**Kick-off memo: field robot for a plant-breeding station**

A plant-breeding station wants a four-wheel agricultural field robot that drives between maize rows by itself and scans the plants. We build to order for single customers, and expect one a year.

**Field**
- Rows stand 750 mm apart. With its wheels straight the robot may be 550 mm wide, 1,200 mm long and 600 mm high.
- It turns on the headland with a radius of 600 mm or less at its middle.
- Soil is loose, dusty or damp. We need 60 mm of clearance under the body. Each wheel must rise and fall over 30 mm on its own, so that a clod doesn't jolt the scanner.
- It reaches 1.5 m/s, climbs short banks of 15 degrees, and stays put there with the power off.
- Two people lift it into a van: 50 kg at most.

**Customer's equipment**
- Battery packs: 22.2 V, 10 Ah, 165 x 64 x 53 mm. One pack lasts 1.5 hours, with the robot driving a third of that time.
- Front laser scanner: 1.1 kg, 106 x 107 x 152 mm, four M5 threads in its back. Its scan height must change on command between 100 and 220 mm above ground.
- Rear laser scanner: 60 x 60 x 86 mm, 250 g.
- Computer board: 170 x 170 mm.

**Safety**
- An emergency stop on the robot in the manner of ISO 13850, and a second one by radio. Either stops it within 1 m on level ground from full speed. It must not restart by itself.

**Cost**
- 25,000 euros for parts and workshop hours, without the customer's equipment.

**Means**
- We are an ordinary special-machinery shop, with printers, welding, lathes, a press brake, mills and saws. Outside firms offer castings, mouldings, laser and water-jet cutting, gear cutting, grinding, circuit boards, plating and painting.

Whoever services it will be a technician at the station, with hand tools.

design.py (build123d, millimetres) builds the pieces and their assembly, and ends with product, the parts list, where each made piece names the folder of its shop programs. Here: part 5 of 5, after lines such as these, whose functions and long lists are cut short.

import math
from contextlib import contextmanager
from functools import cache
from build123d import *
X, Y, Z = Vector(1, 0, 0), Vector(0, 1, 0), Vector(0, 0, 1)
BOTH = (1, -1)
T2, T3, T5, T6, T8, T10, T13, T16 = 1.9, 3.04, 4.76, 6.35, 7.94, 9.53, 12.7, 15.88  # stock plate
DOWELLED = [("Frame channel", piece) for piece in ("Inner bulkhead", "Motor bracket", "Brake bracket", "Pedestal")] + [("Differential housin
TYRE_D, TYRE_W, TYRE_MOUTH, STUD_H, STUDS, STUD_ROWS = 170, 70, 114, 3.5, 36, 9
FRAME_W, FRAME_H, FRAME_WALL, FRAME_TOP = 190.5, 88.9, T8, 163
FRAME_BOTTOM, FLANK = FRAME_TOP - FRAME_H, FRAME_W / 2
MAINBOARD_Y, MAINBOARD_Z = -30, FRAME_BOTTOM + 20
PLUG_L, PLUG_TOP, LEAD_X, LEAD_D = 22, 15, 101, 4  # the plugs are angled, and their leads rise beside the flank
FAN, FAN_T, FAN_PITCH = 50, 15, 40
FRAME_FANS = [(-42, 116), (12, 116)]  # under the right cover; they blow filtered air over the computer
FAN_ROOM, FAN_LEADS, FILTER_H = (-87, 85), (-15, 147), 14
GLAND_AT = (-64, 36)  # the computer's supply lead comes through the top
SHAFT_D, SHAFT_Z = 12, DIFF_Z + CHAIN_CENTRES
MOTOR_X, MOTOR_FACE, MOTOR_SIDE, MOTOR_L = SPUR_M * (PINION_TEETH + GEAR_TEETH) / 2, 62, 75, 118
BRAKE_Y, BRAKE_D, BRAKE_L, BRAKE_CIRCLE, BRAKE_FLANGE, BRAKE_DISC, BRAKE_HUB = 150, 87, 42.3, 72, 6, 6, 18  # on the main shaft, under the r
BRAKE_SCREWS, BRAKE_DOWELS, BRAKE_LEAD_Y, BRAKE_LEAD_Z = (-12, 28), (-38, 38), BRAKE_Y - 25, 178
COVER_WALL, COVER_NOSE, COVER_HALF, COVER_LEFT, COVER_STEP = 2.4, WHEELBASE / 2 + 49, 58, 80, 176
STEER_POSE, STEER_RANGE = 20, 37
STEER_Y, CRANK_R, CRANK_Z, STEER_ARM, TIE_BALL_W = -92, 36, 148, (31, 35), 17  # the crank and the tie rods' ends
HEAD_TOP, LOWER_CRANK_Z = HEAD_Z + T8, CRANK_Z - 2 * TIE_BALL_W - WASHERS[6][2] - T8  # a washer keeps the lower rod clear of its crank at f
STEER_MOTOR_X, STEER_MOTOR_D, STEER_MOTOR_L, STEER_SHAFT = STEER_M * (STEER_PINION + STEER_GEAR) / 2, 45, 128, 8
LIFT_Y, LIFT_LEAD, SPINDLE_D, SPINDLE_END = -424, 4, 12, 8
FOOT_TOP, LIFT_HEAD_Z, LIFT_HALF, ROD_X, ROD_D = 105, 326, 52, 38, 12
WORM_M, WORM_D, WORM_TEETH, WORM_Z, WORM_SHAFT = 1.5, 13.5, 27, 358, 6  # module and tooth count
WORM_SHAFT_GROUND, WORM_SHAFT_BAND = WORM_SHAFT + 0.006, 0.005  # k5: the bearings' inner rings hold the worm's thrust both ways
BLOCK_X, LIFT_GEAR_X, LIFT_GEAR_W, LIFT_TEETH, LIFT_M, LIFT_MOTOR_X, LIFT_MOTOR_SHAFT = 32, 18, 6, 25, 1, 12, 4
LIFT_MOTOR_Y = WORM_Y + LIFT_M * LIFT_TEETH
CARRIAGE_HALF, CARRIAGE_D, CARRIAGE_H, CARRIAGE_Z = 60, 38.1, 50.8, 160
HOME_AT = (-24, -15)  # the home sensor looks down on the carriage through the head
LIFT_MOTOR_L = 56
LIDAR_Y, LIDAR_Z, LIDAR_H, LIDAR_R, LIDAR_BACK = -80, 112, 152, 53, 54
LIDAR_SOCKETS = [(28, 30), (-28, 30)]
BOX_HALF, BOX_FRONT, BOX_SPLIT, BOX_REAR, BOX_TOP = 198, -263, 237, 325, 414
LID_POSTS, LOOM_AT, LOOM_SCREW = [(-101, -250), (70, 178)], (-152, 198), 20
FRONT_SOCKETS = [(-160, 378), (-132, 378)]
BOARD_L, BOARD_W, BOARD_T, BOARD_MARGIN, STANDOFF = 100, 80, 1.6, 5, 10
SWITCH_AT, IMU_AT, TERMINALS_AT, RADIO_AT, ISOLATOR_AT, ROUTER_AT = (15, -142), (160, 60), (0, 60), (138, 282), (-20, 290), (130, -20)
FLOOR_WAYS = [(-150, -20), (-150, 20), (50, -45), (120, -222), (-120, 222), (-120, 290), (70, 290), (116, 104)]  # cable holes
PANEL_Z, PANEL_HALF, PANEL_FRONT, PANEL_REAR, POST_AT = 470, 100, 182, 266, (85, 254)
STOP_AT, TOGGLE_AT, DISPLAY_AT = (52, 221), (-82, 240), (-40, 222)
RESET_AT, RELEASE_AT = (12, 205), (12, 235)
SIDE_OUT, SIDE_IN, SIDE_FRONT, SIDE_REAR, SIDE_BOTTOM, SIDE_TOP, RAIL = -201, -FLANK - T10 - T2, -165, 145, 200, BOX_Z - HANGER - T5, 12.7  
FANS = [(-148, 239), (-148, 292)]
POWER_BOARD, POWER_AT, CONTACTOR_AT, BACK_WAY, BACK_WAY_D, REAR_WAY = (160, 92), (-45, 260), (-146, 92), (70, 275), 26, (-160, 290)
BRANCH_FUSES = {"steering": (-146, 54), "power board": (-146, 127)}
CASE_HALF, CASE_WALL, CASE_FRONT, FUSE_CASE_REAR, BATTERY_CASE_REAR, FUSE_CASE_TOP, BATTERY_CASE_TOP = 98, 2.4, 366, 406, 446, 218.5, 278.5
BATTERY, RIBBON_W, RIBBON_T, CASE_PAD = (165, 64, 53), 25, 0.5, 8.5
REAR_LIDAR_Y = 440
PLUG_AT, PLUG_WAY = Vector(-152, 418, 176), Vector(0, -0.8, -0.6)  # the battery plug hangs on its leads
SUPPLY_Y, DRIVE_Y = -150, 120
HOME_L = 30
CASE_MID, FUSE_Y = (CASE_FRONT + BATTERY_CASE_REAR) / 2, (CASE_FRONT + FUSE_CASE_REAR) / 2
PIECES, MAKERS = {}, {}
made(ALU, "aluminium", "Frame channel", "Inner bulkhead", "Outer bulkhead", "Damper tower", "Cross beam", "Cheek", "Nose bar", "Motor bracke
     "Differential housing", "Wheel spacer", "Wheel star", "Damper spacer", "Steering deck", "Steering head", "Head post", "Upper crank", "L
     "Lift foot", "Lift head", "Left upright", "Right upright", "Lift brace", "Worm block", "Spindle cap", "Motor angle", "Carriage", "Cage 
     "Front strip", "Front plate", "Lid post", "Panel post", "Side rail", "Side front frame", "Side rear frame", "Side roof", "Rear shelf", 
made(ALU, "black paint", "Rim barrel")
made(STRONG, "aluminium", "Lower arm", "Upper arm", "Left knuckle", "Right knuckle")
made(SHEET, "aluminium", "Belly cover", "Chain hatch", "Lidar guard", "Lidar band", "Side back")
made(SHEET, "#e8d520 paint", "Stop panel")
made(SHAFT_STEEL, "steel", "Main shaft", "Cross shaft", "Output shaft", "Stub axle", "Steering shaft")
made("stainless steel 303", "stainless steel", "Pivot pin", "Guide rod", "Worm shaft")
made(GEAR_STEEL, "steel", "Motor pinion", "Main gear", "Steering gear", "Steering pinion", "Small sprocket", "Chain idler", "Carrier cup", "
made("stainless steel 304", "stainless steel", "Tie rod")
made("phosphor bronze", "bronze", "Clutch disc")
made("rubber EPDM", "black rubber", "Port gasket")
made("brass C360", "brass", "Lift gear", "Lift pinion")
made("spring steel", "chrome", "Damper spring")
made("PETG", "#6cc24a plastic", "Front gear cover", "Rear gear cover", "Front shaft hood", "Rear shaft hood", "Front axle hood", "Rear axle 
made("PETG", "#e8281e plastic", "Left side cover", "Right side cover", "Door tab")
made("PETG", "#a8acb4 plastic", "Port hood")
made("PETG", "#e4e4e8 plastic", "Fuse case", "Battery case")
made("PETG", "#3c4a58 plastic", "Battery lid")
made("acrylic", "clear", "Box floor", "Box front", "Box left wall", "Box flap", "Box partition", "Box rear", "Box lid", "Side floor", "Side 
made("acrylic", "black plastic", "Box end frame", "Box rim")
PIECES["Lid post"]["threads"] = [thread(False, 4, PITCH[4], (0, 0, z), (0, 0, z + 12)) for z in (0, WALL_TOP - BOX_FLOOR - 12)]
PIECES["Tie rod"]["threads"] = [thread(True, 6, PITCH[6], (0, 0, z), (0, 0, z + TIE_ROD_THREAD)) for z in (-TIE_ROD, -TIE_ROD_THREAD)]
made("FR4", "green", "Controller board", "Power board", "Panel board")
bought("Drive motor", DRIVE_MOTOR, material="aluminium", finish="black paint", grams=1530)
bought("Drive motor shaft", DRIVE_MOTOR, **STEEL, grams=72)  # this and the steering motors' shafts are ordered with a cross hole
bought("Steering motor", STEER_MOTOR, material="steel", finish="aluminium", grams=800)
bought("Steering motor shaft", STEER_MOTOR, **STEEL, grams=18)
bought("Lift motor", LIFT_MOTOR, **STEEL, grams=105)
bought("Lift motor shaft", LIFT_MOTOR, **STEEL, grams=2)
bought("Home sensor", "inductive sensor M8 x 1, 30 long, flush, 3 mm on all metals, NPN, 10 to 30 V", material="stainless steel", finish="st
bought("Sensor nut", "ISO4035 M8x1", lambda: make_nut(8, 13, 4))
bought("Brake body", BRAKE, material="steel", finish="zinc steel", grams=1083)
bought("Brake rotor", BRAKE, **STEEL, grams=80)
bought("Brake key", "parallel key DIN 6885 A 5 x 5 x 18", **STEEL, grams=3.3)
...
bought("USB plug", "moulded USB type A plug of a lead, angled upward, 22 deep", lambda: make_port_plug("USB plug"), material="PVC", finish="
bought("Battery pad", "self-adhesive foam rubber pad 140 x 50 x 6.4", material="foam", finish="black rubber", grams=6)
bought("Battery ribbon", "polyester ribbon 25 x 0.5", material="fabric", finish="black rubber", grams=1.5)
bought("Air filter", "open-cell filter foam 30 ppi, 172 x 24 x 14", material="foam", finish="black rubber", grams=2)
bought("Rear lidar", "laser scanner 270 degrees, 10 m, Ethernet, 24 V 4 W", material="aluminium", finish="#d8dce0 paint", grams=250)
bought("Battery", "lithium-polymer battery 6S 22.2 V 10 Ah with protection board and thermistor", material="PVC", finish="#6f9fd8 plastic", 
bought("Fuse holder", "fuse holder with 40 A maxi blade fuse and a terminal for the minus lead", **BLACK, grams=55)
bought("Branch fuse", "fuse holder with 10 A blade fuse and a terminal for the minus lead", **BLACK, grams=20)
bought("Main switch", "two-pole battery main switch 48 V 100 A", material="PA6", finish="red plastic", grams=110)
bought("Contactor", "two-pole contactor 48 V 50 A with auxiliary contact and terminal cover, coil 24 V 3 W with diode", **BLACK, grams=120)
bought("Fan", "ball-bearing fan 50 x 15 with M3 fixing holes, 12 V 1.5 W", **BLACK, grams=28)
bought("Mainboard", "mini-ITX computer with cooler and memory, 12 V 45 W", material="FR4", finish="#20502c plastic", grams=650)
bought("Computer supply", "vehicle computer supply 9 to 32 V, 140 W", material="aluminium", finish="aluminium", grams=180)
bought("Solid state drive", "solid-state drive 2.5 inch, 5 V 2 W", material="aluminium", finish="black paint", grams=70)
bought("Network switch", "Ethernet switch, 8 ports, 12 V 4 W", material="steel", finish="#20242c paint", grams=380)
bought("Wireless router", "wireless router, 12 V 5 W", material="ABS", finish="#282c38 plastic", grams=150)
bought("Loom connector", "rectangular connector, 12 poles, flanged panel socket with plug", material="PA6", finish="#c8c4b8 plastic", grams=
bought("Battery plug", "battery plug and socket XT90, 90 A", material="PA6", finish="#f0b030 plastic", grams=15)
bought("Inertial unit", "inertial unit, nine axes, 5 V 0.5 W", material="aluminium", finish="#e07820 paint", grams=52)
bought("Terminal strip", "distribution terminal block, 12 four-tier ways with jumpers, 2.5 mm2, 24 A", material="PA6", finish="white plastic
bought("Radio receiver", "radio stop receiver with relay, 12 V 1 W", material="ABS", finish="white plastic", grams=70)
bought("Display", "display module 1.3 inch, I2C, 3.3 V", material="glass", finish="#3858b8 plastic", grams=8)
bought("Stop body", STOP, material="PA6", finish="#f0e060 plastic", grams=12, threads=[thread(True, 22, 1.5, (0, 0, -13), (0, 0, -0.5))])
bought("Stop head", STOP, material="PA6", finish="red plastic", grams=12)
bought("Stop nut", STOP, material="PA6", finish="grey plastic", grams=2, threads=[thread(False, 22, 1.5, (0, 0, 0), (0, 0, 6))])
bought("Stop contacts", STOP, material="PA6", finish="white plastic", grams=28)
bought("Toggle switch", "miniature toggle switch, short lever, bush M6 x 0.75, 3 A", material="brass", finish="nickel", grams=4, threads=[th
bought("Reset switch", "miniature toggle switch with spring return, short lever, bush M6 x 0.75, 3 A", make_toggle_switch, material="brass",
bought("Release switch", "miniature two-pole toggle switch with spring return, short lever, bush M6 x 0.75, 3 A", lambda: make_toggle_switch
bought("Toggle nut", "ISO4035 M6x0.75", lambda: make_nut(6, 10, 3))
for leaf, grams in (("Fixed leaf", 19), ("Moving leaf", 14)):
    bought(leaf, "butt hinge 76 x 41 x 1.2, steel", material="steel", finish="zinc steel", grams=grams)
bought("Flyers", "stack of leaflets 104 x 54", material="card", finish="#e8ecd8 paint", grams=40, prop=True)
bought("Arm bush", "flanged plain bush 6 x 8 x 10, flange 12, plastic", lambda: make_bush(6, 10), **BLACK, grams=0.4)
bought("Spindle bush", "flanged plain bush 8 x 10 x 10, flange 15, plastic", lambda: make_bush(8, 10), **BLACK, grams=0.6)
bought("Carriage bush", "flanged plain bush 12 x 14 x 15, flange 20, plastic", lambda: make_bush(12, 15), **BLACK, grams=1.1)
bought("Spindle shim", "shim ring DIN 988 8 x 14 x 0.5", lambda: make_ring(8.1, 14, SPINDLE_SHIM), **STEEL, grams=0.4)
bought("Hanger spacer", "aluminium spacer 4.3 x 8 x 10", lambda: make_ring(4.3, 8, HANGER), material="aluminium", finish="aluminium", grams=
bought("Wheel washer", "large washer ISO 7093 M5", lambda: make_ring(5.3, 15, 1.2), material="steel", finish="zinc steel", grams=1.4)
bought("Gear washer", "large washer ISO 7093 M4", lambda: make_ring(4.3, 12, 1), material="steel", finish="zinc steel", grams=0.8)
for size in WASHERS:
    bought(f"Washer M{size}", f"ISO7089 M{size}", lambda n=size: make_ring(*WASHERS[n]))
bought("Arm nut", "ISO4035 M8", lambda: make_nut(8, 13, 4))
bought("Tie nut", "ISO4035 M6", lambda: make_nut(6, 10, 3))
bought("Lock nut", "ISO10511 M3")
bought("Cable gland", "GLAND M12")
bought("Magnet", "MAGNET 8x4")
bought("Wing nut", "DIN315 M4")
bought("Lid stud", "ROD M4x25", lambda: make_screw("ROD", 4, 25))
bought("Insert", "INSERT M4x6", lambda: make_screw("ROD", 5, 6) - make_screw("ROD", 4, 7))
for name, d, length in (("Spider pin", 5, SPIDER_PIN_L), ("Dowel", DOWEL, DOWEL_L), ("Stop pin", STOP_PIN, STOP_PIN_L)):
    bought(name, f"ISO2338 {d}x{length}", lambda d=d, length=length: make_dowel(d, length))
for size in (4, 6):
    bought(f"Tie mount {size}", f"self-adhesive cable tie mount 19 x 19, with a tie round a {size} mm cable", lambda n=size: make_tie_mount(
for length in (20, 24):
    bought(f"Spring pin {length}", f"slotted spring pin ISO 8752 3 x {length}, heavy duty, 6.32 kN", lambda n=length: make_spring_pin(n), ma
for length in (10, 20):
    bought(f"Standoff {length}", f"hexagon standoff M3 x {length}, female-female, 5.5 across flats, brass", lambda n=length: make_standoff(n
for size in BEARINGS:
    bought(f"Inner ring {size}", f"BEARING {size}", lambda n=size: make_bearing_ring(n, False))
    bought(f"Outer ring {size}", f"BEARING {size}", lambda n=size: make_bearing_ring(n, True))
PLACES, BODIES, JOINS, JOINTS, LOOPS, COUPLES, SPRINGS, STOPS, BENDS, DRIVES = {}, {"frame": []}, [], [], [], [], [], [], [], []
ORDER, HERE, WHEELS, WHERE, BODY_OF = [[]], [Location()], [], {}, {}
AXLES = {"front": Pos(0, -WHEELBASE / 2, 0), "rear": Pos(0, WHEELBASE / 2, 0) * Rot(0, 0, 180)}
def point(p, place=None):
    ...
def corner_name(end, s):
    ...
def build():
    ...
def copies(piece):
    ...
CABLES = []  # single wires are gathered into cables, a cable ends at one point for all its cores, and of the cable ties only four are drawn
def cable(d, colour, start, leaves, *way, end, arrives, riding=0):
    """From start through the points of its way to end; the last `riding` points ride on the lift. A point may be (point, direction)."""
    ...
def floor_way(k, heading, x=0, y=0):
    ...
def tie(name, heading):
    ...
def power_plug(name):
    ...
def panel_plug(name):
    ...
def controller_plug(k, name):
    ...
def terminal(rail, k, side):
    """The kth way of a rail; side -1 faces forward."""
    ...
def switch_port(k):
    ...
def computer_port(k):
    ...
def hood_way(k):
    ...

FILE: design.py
def supply_wiring():
    stud = lambda s: (CONTACTOR_AT[0], CONTACTOR_AT[1] + s * 10, SIDE_BOTTOM + 54)
    fuse = lambda name, s: (BRANCH_FUSES[name][0] + s * 16, BRANCH_FUSES[name][1], SIDE_BOTTOM + 18)
    on_mainboard = lambda x, y: (x, MAINBOARD_Y + y, MAINBOARD_Z + BOARD_T)
    brake_lead = X.rotate(Axis.Y, -35)
    for colour, u in (("red", 0), ("black", 1)):
        plug = PLUG_AT + X * (10 * u - 5)
        cable(4.5, colour, (-BATTERY[0] / 2, CASE_MID - 4 + 8 * u, 264), -X, ((-CASE_HALF, CASE_MID - 4 + 8 * u, 264), -X), (-135 + 8 * u, 424 + 6 * u, 250), (-154 + 10 * u, 446, 212), end=plug - PLUG_WAY * 20, arrives=PLUG_WAY)
        cable(4.5, colour, plug + PLUG_WAY * 20, PLUG_WAY, (-157 + 10 * u, 378 + 4 * u, 168), (-140 + 4 * u, 368 + 3 * u, 196 + u), ((-CASE_HALF, 373.6, 203 - 5.5 * u), X), ((-72, 373.6, 203 - 5.5 * u), X), end=(-42, 380, 196 - 6 * u), arrives=X)
    cable(8, "black", (-42, 383, 200), (-1, -0.2, 0.3), ((-78, 373.7, 212), -X), ((-CASE_HALF - 3, 373.7, 212), -X), (-140, 352, 226), (-136, 300, 268), floor_way(5, Z), (-92, 290, 372), end=(-45, 290, 362), arrives=X)
    cable(8, "black", (-45, 276, 366), -X, (-100, 272, 390), ((-196, 284, 388), -X), (-226, 322, 372), (-218, 330, 332), (-184, 230, 312), ((REAR_WAY[0], SIDE_REAR + 12, REAR_WAY[1]), -Y), ((REAR_WAY[0], SIDE_REAR - 8, REAR_WAY[1]), -Y), end=stud(1), arrives=-Z)
    cable(5, "red", stud(1), Z, (-138, 116, 278), end=fuse("power board", 1), arrives=-Z)
    cable(5, "red", fuse("power board", -1), Z, (-176, 108, 268), (-174, 56, 286), end=power_plug("battery"), arrives=X)
    cable(8, "black", stud(-1), Z, (-134, 77, 277), ((SIDE_IN, BACK_WAY[0] + 4, BACK_WAY[1] + 2), X), (-50, 50, 292), (14, -20, 308), end=(MOTOR_X - 13, -32, SHAFT_Z + 59.5), arrives=-Z)
    cable(5, "red", stud(-1), Z, (-140, 66, 274), end=fuse("steering", 1), arrives=-Z)
    cable(5, "red", fuse("steering", -1), Z, (-166, 38, 272), floor_way(1, Z, -4), (-130, 30, 386), (-30, 8, 384), end=terminal("motors", 0, -1), arrives=Y)
    for k, (colour, rail, u, v) in enumerate((("red", "5 V", 0, -4), ("yellow", "12 V", 4, 3), ("purple", "sensors", -4, 3))):
        (x, y, z), end = power_plug(rail), terminal(rail, 0, -1)
        cable(3, colour, (x, y, z), -X, (-146 + u + 2 * k, y + (FLOOR_WAYS[0][1] - y) / 2, z - 2), floor_way(0, Z, u, v), (-128 + u, -50 + 8 * k, 378 + 4 * k), ((end[0] - 40, -30 + 4 * k, 380 + 4 * k), (1, 0.5, -0.1)), end=end, arrives=Y)
    cable(2, "purple", power_plug("coil"), -X, (-144, 36, 236), end=(CONTACTOR_AT[0], CONTACTOR_AT[1] - 22, SIDE_BOTTOM + 36), arrives=Y)
    cable(3, "blue", power_plug("brake"), -X, (-142, 4, 228), (-132, 54, 262), ((SIDE_IN, BACK_WAY[0], BACK_WAY[1] - 6), X), (-86, 88, 244), (-86, 116, 198), ((-COVER_HALF - 3, BRAKE_LEAD_Y, BRAKE_LEAD_Z), X), ((3 - COVER_HALF, BRAKE_LEAD_Y, BRAKE_LEAD_Z), X),
          end=Vector(0, BRAKE_LEAD_Y, SHAFT_Z) - brake_lead * BRAKE_D / 2, arrives=brake_lead)
    cable(2, "green", controller_plug(0, "enable"), Z, (-168, -104, 376), (-160, -40, 366), floor_way(0, -Z, -5, -3), (-176, 10, 268), (-160, 48, 240), end=(CONTACTOR_AT[0] - 8, CONTACTOR_AT[1] - 22, SIDE_BOTTOM + 36), arrives=Y)
    for (x, z), plug in zip(FANS, ("lower fan", "upper fan")):
        cable(2, "red", power_plug(plug), -X, (-146, -116, z - 6), (-158, -130, z - 18), end=(x - 10, SIDE_FRONT + T5 + FAN_T, z - 23), arrives=-Y)
    cable(4, "red", power_plug("computer"), -X, (-138, 38, 262), (-128, 60, 276), ((SIDE_IN, BACK_WAY[0] - 6, BACK_WAY[1] + 2), X), (-74, 48, 244), ((*GLAND_AT, FRAME_TOP + 22), -Z), ((*GLAND_AT, FRAME_TOP - 6), -Z), (-62, 14, 140), (-60, -110, 132), end=(-60, SUPPLY_Y + 10, FRAME_BOTTOM + 26), arrives=-Z)
    for (y, z), u in zip(FRAME_FANS, (-1.5, 1.5)):
        way = FAN_LEADS[0] + u, FAN_LEADS[1]
        cable(2, "red", (-FLANK - 12, y - 8 * u, z + FAN / 2), Z, ((-FLANK - 2, *way), X), ((FRAME_WALL - FLANK + 2, *way), X), end=on_mainboard(-72, 15 + 4 * u), arrives=-Z)
    cable(6, "black", (44, SUPPLY_Y + 4, FRAME_BOTTOM + 26), Z, ((44, -124, 124), Y), end=on_mainboard(44, -72), arrives=-Z)
    cable(3, "red", (20, DRIVE_Y - 25, FRAME_BOTTOM + 9.5), Z, ((20, 68, 116), -Y), end=on_mainboard(20, 78), arrives=-Z)


def stop_wiring():
    under, over = (*LOOM_AT, BOX_TOP - 14), Vector(*LOOM_AT, BOX_TOP + 28)
    cable(4.5, "yellow", power_plug("stop"), -X, (-140, 8, 300), floor_way(1, Z, 4), (-160, 50, 378), (-172, 150, 384), end=under, arrives=Z)
    cable(3, "red", terminal("5 V", 0, 1), Y, (-50, 130, 372), (-116, 190, 376), end=under, arrives=Z)
    cable(3, "red", controller_plug(1, "sensors"), Z, (-134, 172, 376), end=under, arrives=Z)
    for colour, u in (("yellow", 0), ("green", 1)):
        cable(2, colour, over + Vector(6, 4 * u - 2), Z, (-126, 194 + 4 * u, 456), (-90, 192 + 4 * u, 432), (0, 194 + 18 * u, 428), end=(STOP_AT[0] - 10, STOP_AT[1] - 8 + 16 * u, 440), arrives=X)
    cable(4, "black", over - X * 4, Z, (-136, 192, 464), (-96, 188, 442), (-62, 184, 456), end=panel_plug("loom"), arrives=(0, 1, -0.6))
    cable(2, "yellow", over + Vector(2, 5), Z, (-128, 202, 460), (-90, 202, 436), (-10, 204, 432), end=(*RESET_AT, PANEL_Z + T3 - 17), arrives=Z)
    cable(2, "yellow", panel_plug("display"), Z, end=(DISPLAY_AT[0] + 10, DISPLAY_AT[1] - 10, PANEL_Z - 3), arrives=Z)
    cable(3, "blue", over + Vector(-9, 4), Z, (-132, 210, 464), (-96, 222, 432), (-14, 232, 428), end=(*RELEASE_AT, PANEL_Z + T3 - 17), arrives=Z)
    cable(1.5, "red", (*TOGGLE_AT, PANEL_Z + T3 - 17), -Z, ((TOGGLE_AT[0] + 5, TOGGLE_AT[1], 451.1), X), (DISPLAY_AT[0] - 22, 234, 455), end=panel_plug("switches"), arrives=(1, 0, -0.3))
    cable(3, "orange", controller_plug(0, "safety"), Z, (-162, -92, 372), (-152, -42, 364), floor_way(0, -Z, 0, 0), (-160, -44, 270), (-148, -70, 228), end=power_plug("safety"), arrives=X)
    cable(3, "white", power_plug("radio"), -X, (-150, -76, 298), floor_way(0, Z, 5, -3), (-120, 0, 390), ((20, 120, 390), (1, 0.9, -0.1)), (104, 190, 352), ((124, BOX_SPLIT, 348), Y), end=(124, RADIO_AT[1] - 23, 350), arrives=Y)


def motor_wiring():
    gland = lambda end: point((STEER_MOTOR_X, STEER_Y + STEER_MOTOR_D / 2 + 4, HEAD_TOP + STEER_MOTOR_L - 18), AXLES[end])
    encoder = lambda end: point((0, STEER_Y, HEAD_TOP + 66), AXLES[end])
    cable(6, "black", terminal("motors", 2, -1), -Y, tie("front steering", -Y), (32, -14, 360), (100, -100, 392), (118, -186, 376), floor_way(3, -Z, -4), (110, -256, 312), (80, -274, 310), end=gland("front"), arrives=(-0.3, -1, 0))
    cable(6, "black", terminal("motors", 0, 1), Y, tie("rear steering", Y), (-14, 140, 352), (-84, 196, 372), floor_way(4, -Z), (-112, 256, 312), (-80, 274, 310), end=gland("rear"), arrives=(0.3, 1, 0))
    for k in range(2):
        cable(3, "red", terminal("12 V", 1 - k, 2 * k - 1), (2 * k - 1) * Y, ((-40, -40, 392), (-50, 100, 388))[k], ((-122, -84, 386), (-124, 140, 390))[k], end=controller_plug(k, "supply"), arrives=-Z)
    cable(3, "purple", controller_plug(0, "bus out"), Z, (-108, -120, 398), (-150, -40, 400), (-136, 60, 396), end=controller_plug(1, "bus in"), arrives=-Z)
    cable(3, "purple", controller_plug(1, "bus out"), Z, (-78, 94, 378), (-34, 96, 362), end=terminal("12 V", 1, 1), arrives=-Y)
    cable(5, "black", terminal("motors", 1, -1), -Y, (8, 10, 354), (38, -34, 360), floor_way(2, -Z, -4), (62, -34, 296), end=(MOTOR_X + 13, -32, SHAFT_Z + 59.5), arrives=-Z)
    for plug, (x, z) in zip(("motor", "bus in"), FRONT_SOCKETS):
        cable(3, "red", controller_plug(0, plug), Z, (x + 8, -186, z + 4), end=(x, BOX_FRONT + 12, z), arrives=-Y)
    (x0, z0), (x1, z1) = FRONT_SOCKETS
    cable(4, "black", (x0, BOX_FRONT - 56, z0), -Y, (-146, -356, 374), (-96, -372, 362), end=(LIFT_MOTOR_X - LIFT_MOTOR_L, LIFT_Y + LIFT_MOTOR_Y, WORM_Z), arrives=X)
    cable(3, "black", (x0, BOX_FRONT - 56, z0), -Y, (-140, -360, 380), (-50, -426, 382), end=(HOME_AT[0], LIFT_Y + HOME_AT[1], LIFT_HEAD_Z + HOME_L), arrives=-Z)
    cable(5, "black", (x1, BOX_FRONT - 56, z1), -Y, (-112, -344, 362), (-70, -334, 326), (-16, -324, 306), end=encoder("front"), arrives=-Z)
    cable(5, "black", terminal("12 V", 3, 1), Y, (10, 112, 370), (96, 110, 362), floor_way(7, -Z, -3, -4), (114, 84, 250), (140, 90, 198), (156, 146, 188), (158, 220, 204), (146, 262, 256), (104, 280, 282), (24, 310, 300), end=encoder("rear"), arrives=-Z)


def data_wiring():
    plugs = [Vector(x, LIFT_Y + LIDAR_Y + y, LIDAR_Z + LIDAR_H + 10) for x, y in LIDAR_SOCKETS]
    angled = X.rotate(Axis.Z, 22)
    cable(6, "#178a96", switch_port(7), -Y, ((78, -194, 353.3), -Y), tie("scanner data", -Y), ((90, BOX_FRONT, 358), (0.4, -1, 0.5)), (138, -312, 392), (176, -384, 420), (120, -466, 424), (60, -492, 394), end=plugs[0] + Z * 36, arrives=-Z, riding=3)
    cable(4, "black", terminal("sensors", 1, -1), -Y, (50, 4, 378), (122, -84, 380), tie("scanner supply", -Y), (130, -204, 360), floor_way(3, -Z, 4), (132, -280, 284), (124, -376, 258), (62, -440, 280), end=plugs[1] + Z * 11 + angled * 36, arrives=-angled, riding=2)
    for k, (colour, u) in enumerate((("black", -3), ("#178a96", 3))):
        start = [terminal("sensors", 0, 1), Y, (56, 140, 354), (100, 196, 354)] if k == 0 else [switch_port(0), -Y, ((-48, -198, 353.3), -Y), (-46, -210, 374), ((-40, -170, 394), Y), (50, 100, 392), (106, 190, 358)]
        cable(4, colour, *start, ((106 + 8 * k, BOX_SPLIT, 350), Y), (104 + 4 * k, 262, 368 + 6 * k), (86, 282 + 4 * k, 370 + 4 * k), floor_way(6, -Z, u, u), (66 + u, 326, 306), (60 + u, 424, 298), (56 + u, 464, 266), (58 + u, 458, 190), end=(30, REAR_LIDAR_Y + u, 156 - u), arrives=-X)
    cable(LEAD_D, "red", switch_port(5), -Y, ((42, -198, 353.3), -Y), (42, -210, 374), (46, -170, 386), (52, -70, 376), floor_way(2, -Z, 4, -3), (88, -76, 280), (104, -82, 206), hood_way(0), end=computer_port(0), arrives=-Z)
    cable(LEAD_D, "black", controller_plug(0, "computer"), Z, (-70, -76, 378), (20, -58, 374), floor_way(2, -Z, 1, 5), (100, -98, 274), (118, -104, 218), (110, -62, 186), hood_way(1), end=computer_port(1), arrives=-Z)
    cable(LEAD_D, "#e0d8cc", (IMU_AT[0], IMU_AT[1] + 15, 352), Y, (146, 102, 360), floor_way(7, -Z, 4, 1), (122, 124, 230), (122, 112, 156), (122, 70, 150), (112, 30, 180), hood_way(3), end=computer_port(3), arrives=-Z)
    cable(LEAD_D, "#e0d8cc", controller_plug(1, "computer"), Z, (-60, 152, 384), (80, 128, 378), floor_way(7, -Z, -3, 4), (104, 56, 280), (104, 0, 206), hood_way(2), end=computer_port(2), arrives=-Z)
    router = lambda x: (ROUTER_AT[0] + x, ROUTER_AT[1] - 45, 354)
    cable(4, "yellow", switch_port(6), -Y, ((60, -198, 353.3), -Y), (66, -212, 374), (120, -200, 396), (160, -130, 372), end=router(30), arrives=Y)
    cable(3, "black", terminal("12 V", 3, -1), -Y, (0, 16, 364), (44, 10, 362), end=(ROUTER_AT[0] - 55, 10, 352), arrives=X)
    cable(3, "black", terminal("12 V", 2, -1), -Y, (-12, -20, 346), end=(0, SWITCH_AT[1] + 50, 350), arrives=-Y)


def wiring():
    supply_wiring()
    stop_wiring()
    motor_wiring()
    data_wiring()


if __name__ == "__main__":
    build()
    assembly = Compound(children=[
        *copies("Frame channel"),  # Frame channel
        *copies("Dowel"),  # Dowel
        *copies("Carrier cup"),  # Carrier cup
        *copies("Journal bush"),  # Journal bush
        *copies("Output shaft"),  # Output shaft
        *copies("Clutch disc"),  # Clutch disc
        *copies("Clutch spring"),  # Clutch spring
        *copies("Side gear"),  # Side gear
        *copies("Gear washer"),  # Gear washer
        *copies("Button screw M4x8"),  # Button screw M4x8
        *copies("Spider gear"),  # Spider gear
        *copies("Spider washer"),  # Spider washer
        *copies("Spider pin"),  # Spider pin
        *copies("Carrier lid"),  # Carrier lid
        *copies("Countersunk screw M3x10"),  # Countersunk screw M3x10
        *copies("Differential housing"),  # Differential housing
        *copies("Outer ring 6804"),  # Outer ring 6804
        *copies("Inner ring 6804"),  # Inner ring 6804
        *copies("Shaft seal"),  # Shaft seal
        *copies("Inner bulkhead"),  # Inner bulkhead
        *copies("Countersunk screw M5x20"),  # Countersunk screw M5x20
        *copies("Outer bulkhead"),  # Outer bulkhead
        *copies("Cap screw M4x20"),  # Cap screw M4x20
        *copies("Motor bracket"),  # Motor bracket
        *copies("Outer ring 6902"),  # Outer ring 6902
        *copies("Inner ring 6902"),  # Inner ring 6902
        *copies("Drive motor"),  # Drive motor
        *copies("Drive motor shaft"),  # Drive motor shaft
        *copies("Cap screw M5x20"),  # Cap screw M5x20
        *copies("Motor pinion"),  # Motor pinion
        *copies("Spring pin 20"),  # Spring pin 20
        *copies("Main shaft"),  # Main shaft
        *copies("Main gear"),  # Main gear
        *copies("Spring pin 24"),  # Spring pin 24
        *copies("Brake key"),  # Brake key
        *copies("Brake bracket"),  # Brake bracket
        *copies("Brake body"),  # Brake body
        *copies("Brake rotor"),  # Brake rotor
        *copies("Cap screw M4x50"),  # Cap screw M4x50
        *copies("Pedestal"),  # Pedestal
        *copies("Outer ring 6901"),  # Outer ring 6901
        *copies("Inner ring 6901"),  # Inner ring 6901
        *copies("Bevel pinion"),  # Bevel pinion
        *copies("Cap screw M5x16"),  # Cap screw M5x16
        *copies("Cross shaft"),  # Cross shaft
        *copies("Small sprocket"),  # Small sprocket
        *copies("Crown wheel"),  # Crown wheel
        *copies("Chain tensioner"),  # Chain tensioner
        *copies("Idler spacer"),  # Idler spacer
        *copies("Chain idler"),  # Chain idler
        *copies("Cap screw M6x20"),  # Cap screw M6x20
        *copies("Washer M5"),  # Washer M5
        *copies("Cap screw M5x25"),  # Cap screw M5x25
        *copies("Roller chain"),  # Roller chain
        *copies("Chain hatch"),  # Chain hatch
        *copies("Button screw M3x6"),  # Button screw M3x6
        *copies("Cable gland"),  # Cable gland
        *copies("Fan"),  # Fan
        *copies("Cap screw M3x20"),  # Cap screw M3x20
        *copies("Belly cover"),  # Belly cover
        *copies("Standoff 20"),  # Standoff 20
        *copies("Mainboard"),  # Mainboard
        *copies("Computer supply"),  # Computer supply
        *copies("Solid state drive"),  # Solid state drive
        *copies("Washer M3"),  # Washer M3
        *copies("Button screw M3x5"),  # Button screw M3x5
        *copies("Button screw M3x8"),  # Button screw M3x8
        *copies("Lower arm"),  # Lower arm
        *copies("Arm bush"),  # Arm bush
        *copies("Arm rod end"),  # Arm rod end
        *copies("Arm ball"),  # Arm ball
        *copies("Arm nut"),  # Arm nut
        *copies("Pivot pin"),  # Pivot pin
        *copies("Set screw M4x6"),  # Set screw M4x6
        *copies("Upper arm"),  # Upper arm
        *copies("Upper race"),  # Upper race
        *copies("Upper ball"),  # Upper ball
        *copies("Cardan hub"),  # Cardan hub
        *copies("Cardan cross"),  # Cardan cross
        *copies("Cardan shaft"),  # Cardan shaft
        *copies("Cardan sleeve"),  # Cardan sleeve
        *copies("Set screw M3x8"),  # Set screw M3x8
        *copies("Left knuckle"),  # Left knuckle
        *copies("Outer ring 6001"),  # Outer ring 6001
        *copies("Inner ring 6001"),  # Inner ring 6001
        *copies("Hub ring"),  # Hub ring
        *copies("Hub sleeve"),  # Hub sleeve
        *copies("Button screw M4x6"),  # Button screw M4x6
        *copies("Stub axle"),  # Stub axle
        *copies("Cap screw M6x30"),  # Cap screw M6x30
        *copies("Right knuckle"),  # Right knuckle
        *copies("Tie rod"),  # Tie rod
        *copies("Tie nut"),  # Tie nut
        *copies("Tie rod end"),  # Tie rod end
        *copies("Tie ball"),  # Tie ball
        *copies("Cap screw M6x25"),  # Cap screw M6x25
        *copies("Steering deck"),  # Steering deck
        *copies("Stop pin"),  # Stop pin
        *copies("Steering shaft"),  # Steering shaft
        *copies("Upper crank"),  # Upper crank
        *copies("Steering gear"),  # Steering gear
        *copies("Head post"),  # Head post
        *copies("Steering head"),  # Steering head
        *copies("Steering motor"),  # Steering motor
        *copies("Steering motor shaft"),  # Steering motor shaft
        *copies("Countersunk screw M4x16"),  # Countersunk screw M4x16
        *copies("Steering pinion"),  # Steering pinion
        *copies("Cap screw M5x40"),  # Cap screw M5x40
        *copies("Encoder body"),  # Encoder body
        *copies("Encoder rotor"),  # Encoder rotor
        *copies("Cap screw M3x6"),  # Cap screw M3x6
        *copies("Set screw M3x5"),  # Set screw M3x5
        *copies("Washer M6"),  # Washer M6
        *copies("Lower crank"),  # Lower crank
        *copies("Cap screw M6x55"),  # Cap screw M6x55
        *copies("Front gear cover"),  # Front gear cover
        *copies("Button screw M4x12"),  # Button screw M4x12
        *copies("Rear gear cover"),  # Rear gear cover
        *copies("Nose bar"),  # Nose bar
        *copies("Left upright"),  # Left upright
        *copies("Right upright"),  # Right upright
        *copies("Lift foot"),  # Lift foot
        *copies("Countersunk screw M4x20"),  # Countersunk screw M4x20
        *copies("Spindle bush"),  # Spindle bush
        *copies("Spindle shim"),  # Spindle shim
        *copies("Guide rod"),  # Guide rod
        *copies("Carriage"),  # Carriage
        *copies("Carriage bush"),  # Carriage bush
        *copies("Lead nut"),  # Lead nut
        *copies("Lead screw"),  # Lead screw
        *copies("Lidar housing"),  # Lidar housing
        *copies("Lidar window"),  # Lidar window
        *copies("Lidar base"),  # Lidar base
        *copies("Lidar display"),  # Lidar display
        *copies("Button screw M5x45"),  # Button screw M5x45
        *copies("Cage side"),  # Cage side
        *copies("Lidar band"),  # Lidar band
        *copies("Cap screw M4x16"),  # Cap screw M4x16
        *copies("Button screw M3x10"),  # Button screw M3x10
        *copies("Lidar guard"),  # Lidar guard
        *copies("Button screw M4x10"),  # Button screw M4x10
        *copies("Network plug"),  # Network plug
        *copies("Angled plug"),  # Angled plug
        *copies("Lift head"),  # Lift head
        *copies("Home sensor"),  # Home sensor
        *copies("Sensor nut"),  # Sensor nut
        *copies("Worm wheel"),  # Worm wheel
        *copies("Spindle cap"),  # Spindle cap
        *copies("Worm shaft"),  # Worm shaft
        *copies("Worm"),  # Worm
        *copies("Set screw M3x4"),  # Set screw M3x4
        *copies("Lift gear"),  # Lift gear
        *copies("Worm block"),  # Worm block
        *copies("Outer ring 626"),  # Outer ring 626
        *copies("Inner ring 626"),  # Inner ring 626
        *copies("Motor angle"),  # Motor angle
        *copies("Lift motor"),  # Lift motor
        *copies("Lift motor shaft"),  # Lift motor shaft
        *copies("Cap screw M2.5x6"),  # Cap screw M2.5x6
        *copies("Lift pinion"),  # Lift pinion
        *copies("Cap screw M3x16"),  # Cap screw M3x16
        *copies("Cheek"),  # Cheek
        *copies("Button screw M5x16"),  # Button screw M5x16
        *copies("Damper body"),  # Damper body
        *copies("Damper rod"),  # Damper rod
        *copies("Bump rubber"),  # Bump rubber
        *copies("Damper spring"),  # Damper spring
        *copies("Spring collar"),  # Spring collar
        *copies("Damper sleeve"),  # Damper sleeve
        *copies("Damper tower"),  # Damper tower
        *copies("Cross beam"),  # Cross beam
        *copies("Lift brace"),  # Lift brace
        *copies("Button screw M4x20"),  # Button screw M4x20
        *copies("Damper spacer"),  # Damper spacer
        *copies("Cap screw M6x60"),  # Cap screw M6x60
        *copies("Left side cover"),  # Left side cover
        *copies("Port gasket"),  # Port gasket
        *copies("Patch plug"),  # Patch plug
        *copies("USB plug"),  # USB plug
        *copies("Lead grommet"),  # Lead grommet
        *copies("Port hood"),  # Port hood
        *copies("Right side cover"),  # Right side cover
        *copies("Air filter"),  # Air filter
        *copies("Button screw M4x35"),  # Button screw M4x35
        *copies("Rear shelf"),  # Rear shelf
        *copies("Rear lidar"),  # Rear lidar
        *copies("Countersunk screw M4x12"),  # Countersunk screw M4x12
        *copies("Fuse case"),  # Fuse case
        *copies("Fuse holder"),  # Fuse holder
        *copies("Countersunk screw M3x8"),  # Countersunk screw M3x8
        *copies("Battery case"),  # Battery case
        *copies("Insert"),  # Insert
        *copies("Washer M4"),  # Washer M4
        *copies("Cap screw M4x55"),  # Cap screw M4x55
        *copies("Battery ribbon"),  # Battery ribbon
        *copies("Battery"),  # Battery
        *copies("Battery lid"),  # Battery lid
        *copies("Battery pad"),  # Battery pad
        *copies("Battery plug"),  # Battery plug
        *copies("Box support"),  # Box support
        *copies("Crush sleeve"),  # Crush sleeve
        *copies("Box floor"),  # Box floor
        *copies("Corner block"),  # Corner block
        *copies("Floor grommet"),  # Floor grommet
        *copies("Box flap"),  # Box flap
        *copies("Magnet"),  # Magnet
        *copies("Moving leaf"),  # Moving leaf
        *copies("Fixed leaf"),  # Fixed leaf
        *copies("Lock nut"),  # Lock nut
        *copies("Button screw M3x12"),  # Button screw M3x12
        *copies("Standoff 10"),  # Standoff 10
        *copies("Network switch"),  # Network switch
        *copies("Inertial unit"),  # Inertial unit
        *copies("Terminal strip"),  # Terminal strip
        *copies("Radio receiver"),  # Radio receiver
        *copies("Main switch"),  # Main switch
        *copies("Wireless router"),  # Wireless router
        *copies("Tie mount 6"),  # Tie mount 6
        *copies("Tie mount 4"),  # Tie mount 4
        *copies("Lid post"),  # Lid post
        *copies("Left post foot"),  # Left post foot
        *copies("Panel post"),  # Panel post
        *copies("Right post foot"),  # Right post foot
        *copies("Side front frame"),  # Side front frame
        *copies("Side rail"),  # Side rail
        *copies("Side rear frame"),  # Side rear frame
        *copies("Side floor"),  # Side floor
        *copies("Side door"),  # Side door
        *copies("Door tab"),  # Door tab
        *copies("Contactor"),  # Contactor
        *copies("Branch fuse"),  # Branch fuse
        *copies("Side back"),  # Side back
        *copies("Back grommet"),  # Back grommet
        *copies("Power board"),  # Power board
        *copies("Side stay"),  # Side stay
        *copies("Side roof"),  # Side roof
        *copies("Hanger spacer"),  # Hanger spacer
        *copies("Controller board"),  # Controller board
        *copies("Box partition"),  # Box partition
        *copies("Box left wall"),  # Box left wall
        *copies("Box end frame"),  # Box end frame
        *copies("Box rear"),  # Box rear
        *copies("Box rim"),  # Box rim
        *copies("Cap screw M5x45"),  # Cap screw M5x45
        *copies("Cap screw M5x50"),  # Cap screw M5x50
        *copies("Box front"),  # Box front
        *copies("Front strip"),  # Front strip
        *copies("Front plate"),  # Front plate
        *copies("Lift socket"),  # Lift socket
        *copies("Socket nut"),  # Socket nut
        *copies("Lift plug"),  # Lift plug
        *copies("Front socket"),  # Front socket
        *copies("Front plug"),  # Front plug
        *copies("Box lid"),  # Box lid
        *copies("Loom connector"),  # Loom connector
        *copies("Lid stud"),  # Lid stud
        *copies("Wing nut"),  # Wing nut
        *copies("Flyers"),  # Flyers
        *copies("Stop panel"),  # Stop panel
        *copies("Display"),  # Display
        *copies("Stop body"),  # Stop body
        *copies("Stop head"),  # Stop head
        *copies("Stop nut"),  # Stop nut
        *copies("Stop contacts"),  # Stop contacts
        *copies("Reset switch"),  # Reset switch
        *copies("Release switch"),  # Release switch
        *copies("Toggle switch"),  # Toggle switch
        *copies("Toggle nut"),  # Toggle nut
        *copies("Panel board"),  # Panel board
        *copies("Front axle hood"),  # Front axle hood
        *copies("Front shaft hood"),  # Front shaft hood
        *copies("Rear axle hood"),  # Rear axle hood
        *copies("Rear shaft hood"),  # Rear shaft hood
        *copies("Wheel spacer"),  # Wheel spacer
        *copies("Rim barrel"),  # Rim barrel
        *copies("Wheel star"),  # Wheel star
        *copies("Countersunk screw M3x12"),  # Countersunk screw M3x12
        *copies("Tyre"),  # Tyre
        *copies("Wheel washer"),  # Wheel washer
        *copies("Button screw M5x12"),  # Button screw M5x12
    ])

    def move(seconds, front, rear, turns, lift):
        springs = {f"{corner_name(end, s)} suspension": 0 for end in AXLES for s in BOTH}
        return {"move": {"front steering": front - STEER_POSE, "rear steering": rear - STEER_POSE, "roll": turns * math.pi * TYRE_D, "lift": lift, **springs}, "seconds": seconds}

    product = {
        "name": "Kamaro Beteigeuze field robot",
        "yearly": 1,
        "pieces": {name: PIECES[name] for name in PLACES},
        "bodies": BODIES, "joins": JOINS, "joints": JOINTS, "loops": LOOPS, "couples": COUPLES, "springs": SPRINGS, "stops": STOPS, "bends": BENDS, "drives": DRIVES, "cables": CABLES,
        "rolls": {"along": [0, -1, 0], "wheels": WHEELS},
        "tools": [{"on": "Carriage-1", "at": [0, LIFT_Y + LIDAR_Y, CARRIAGE_Z], "payload_kg": 1.1}],
        "tolerances": {"Worm shaft": {"features": [{"at": [WORM_SHAFT_GROUND / 2, 0, 0], "size": [-WORM_SHAFT_BAND, 0]}]}, "together": [list(pair) for pair in DOWELLED]},
        "order": ORDER[0],
        "show": [move(1.7, 30, -30, 0, 12), move(1.3, 0, 0, 0, 24), move(3, 0, 0, 0.75, 48)],
        "spec": {"grams": 40000, "size": [None, 1000, None], "volts": 22.2, "run_hours": 1.5},
    }
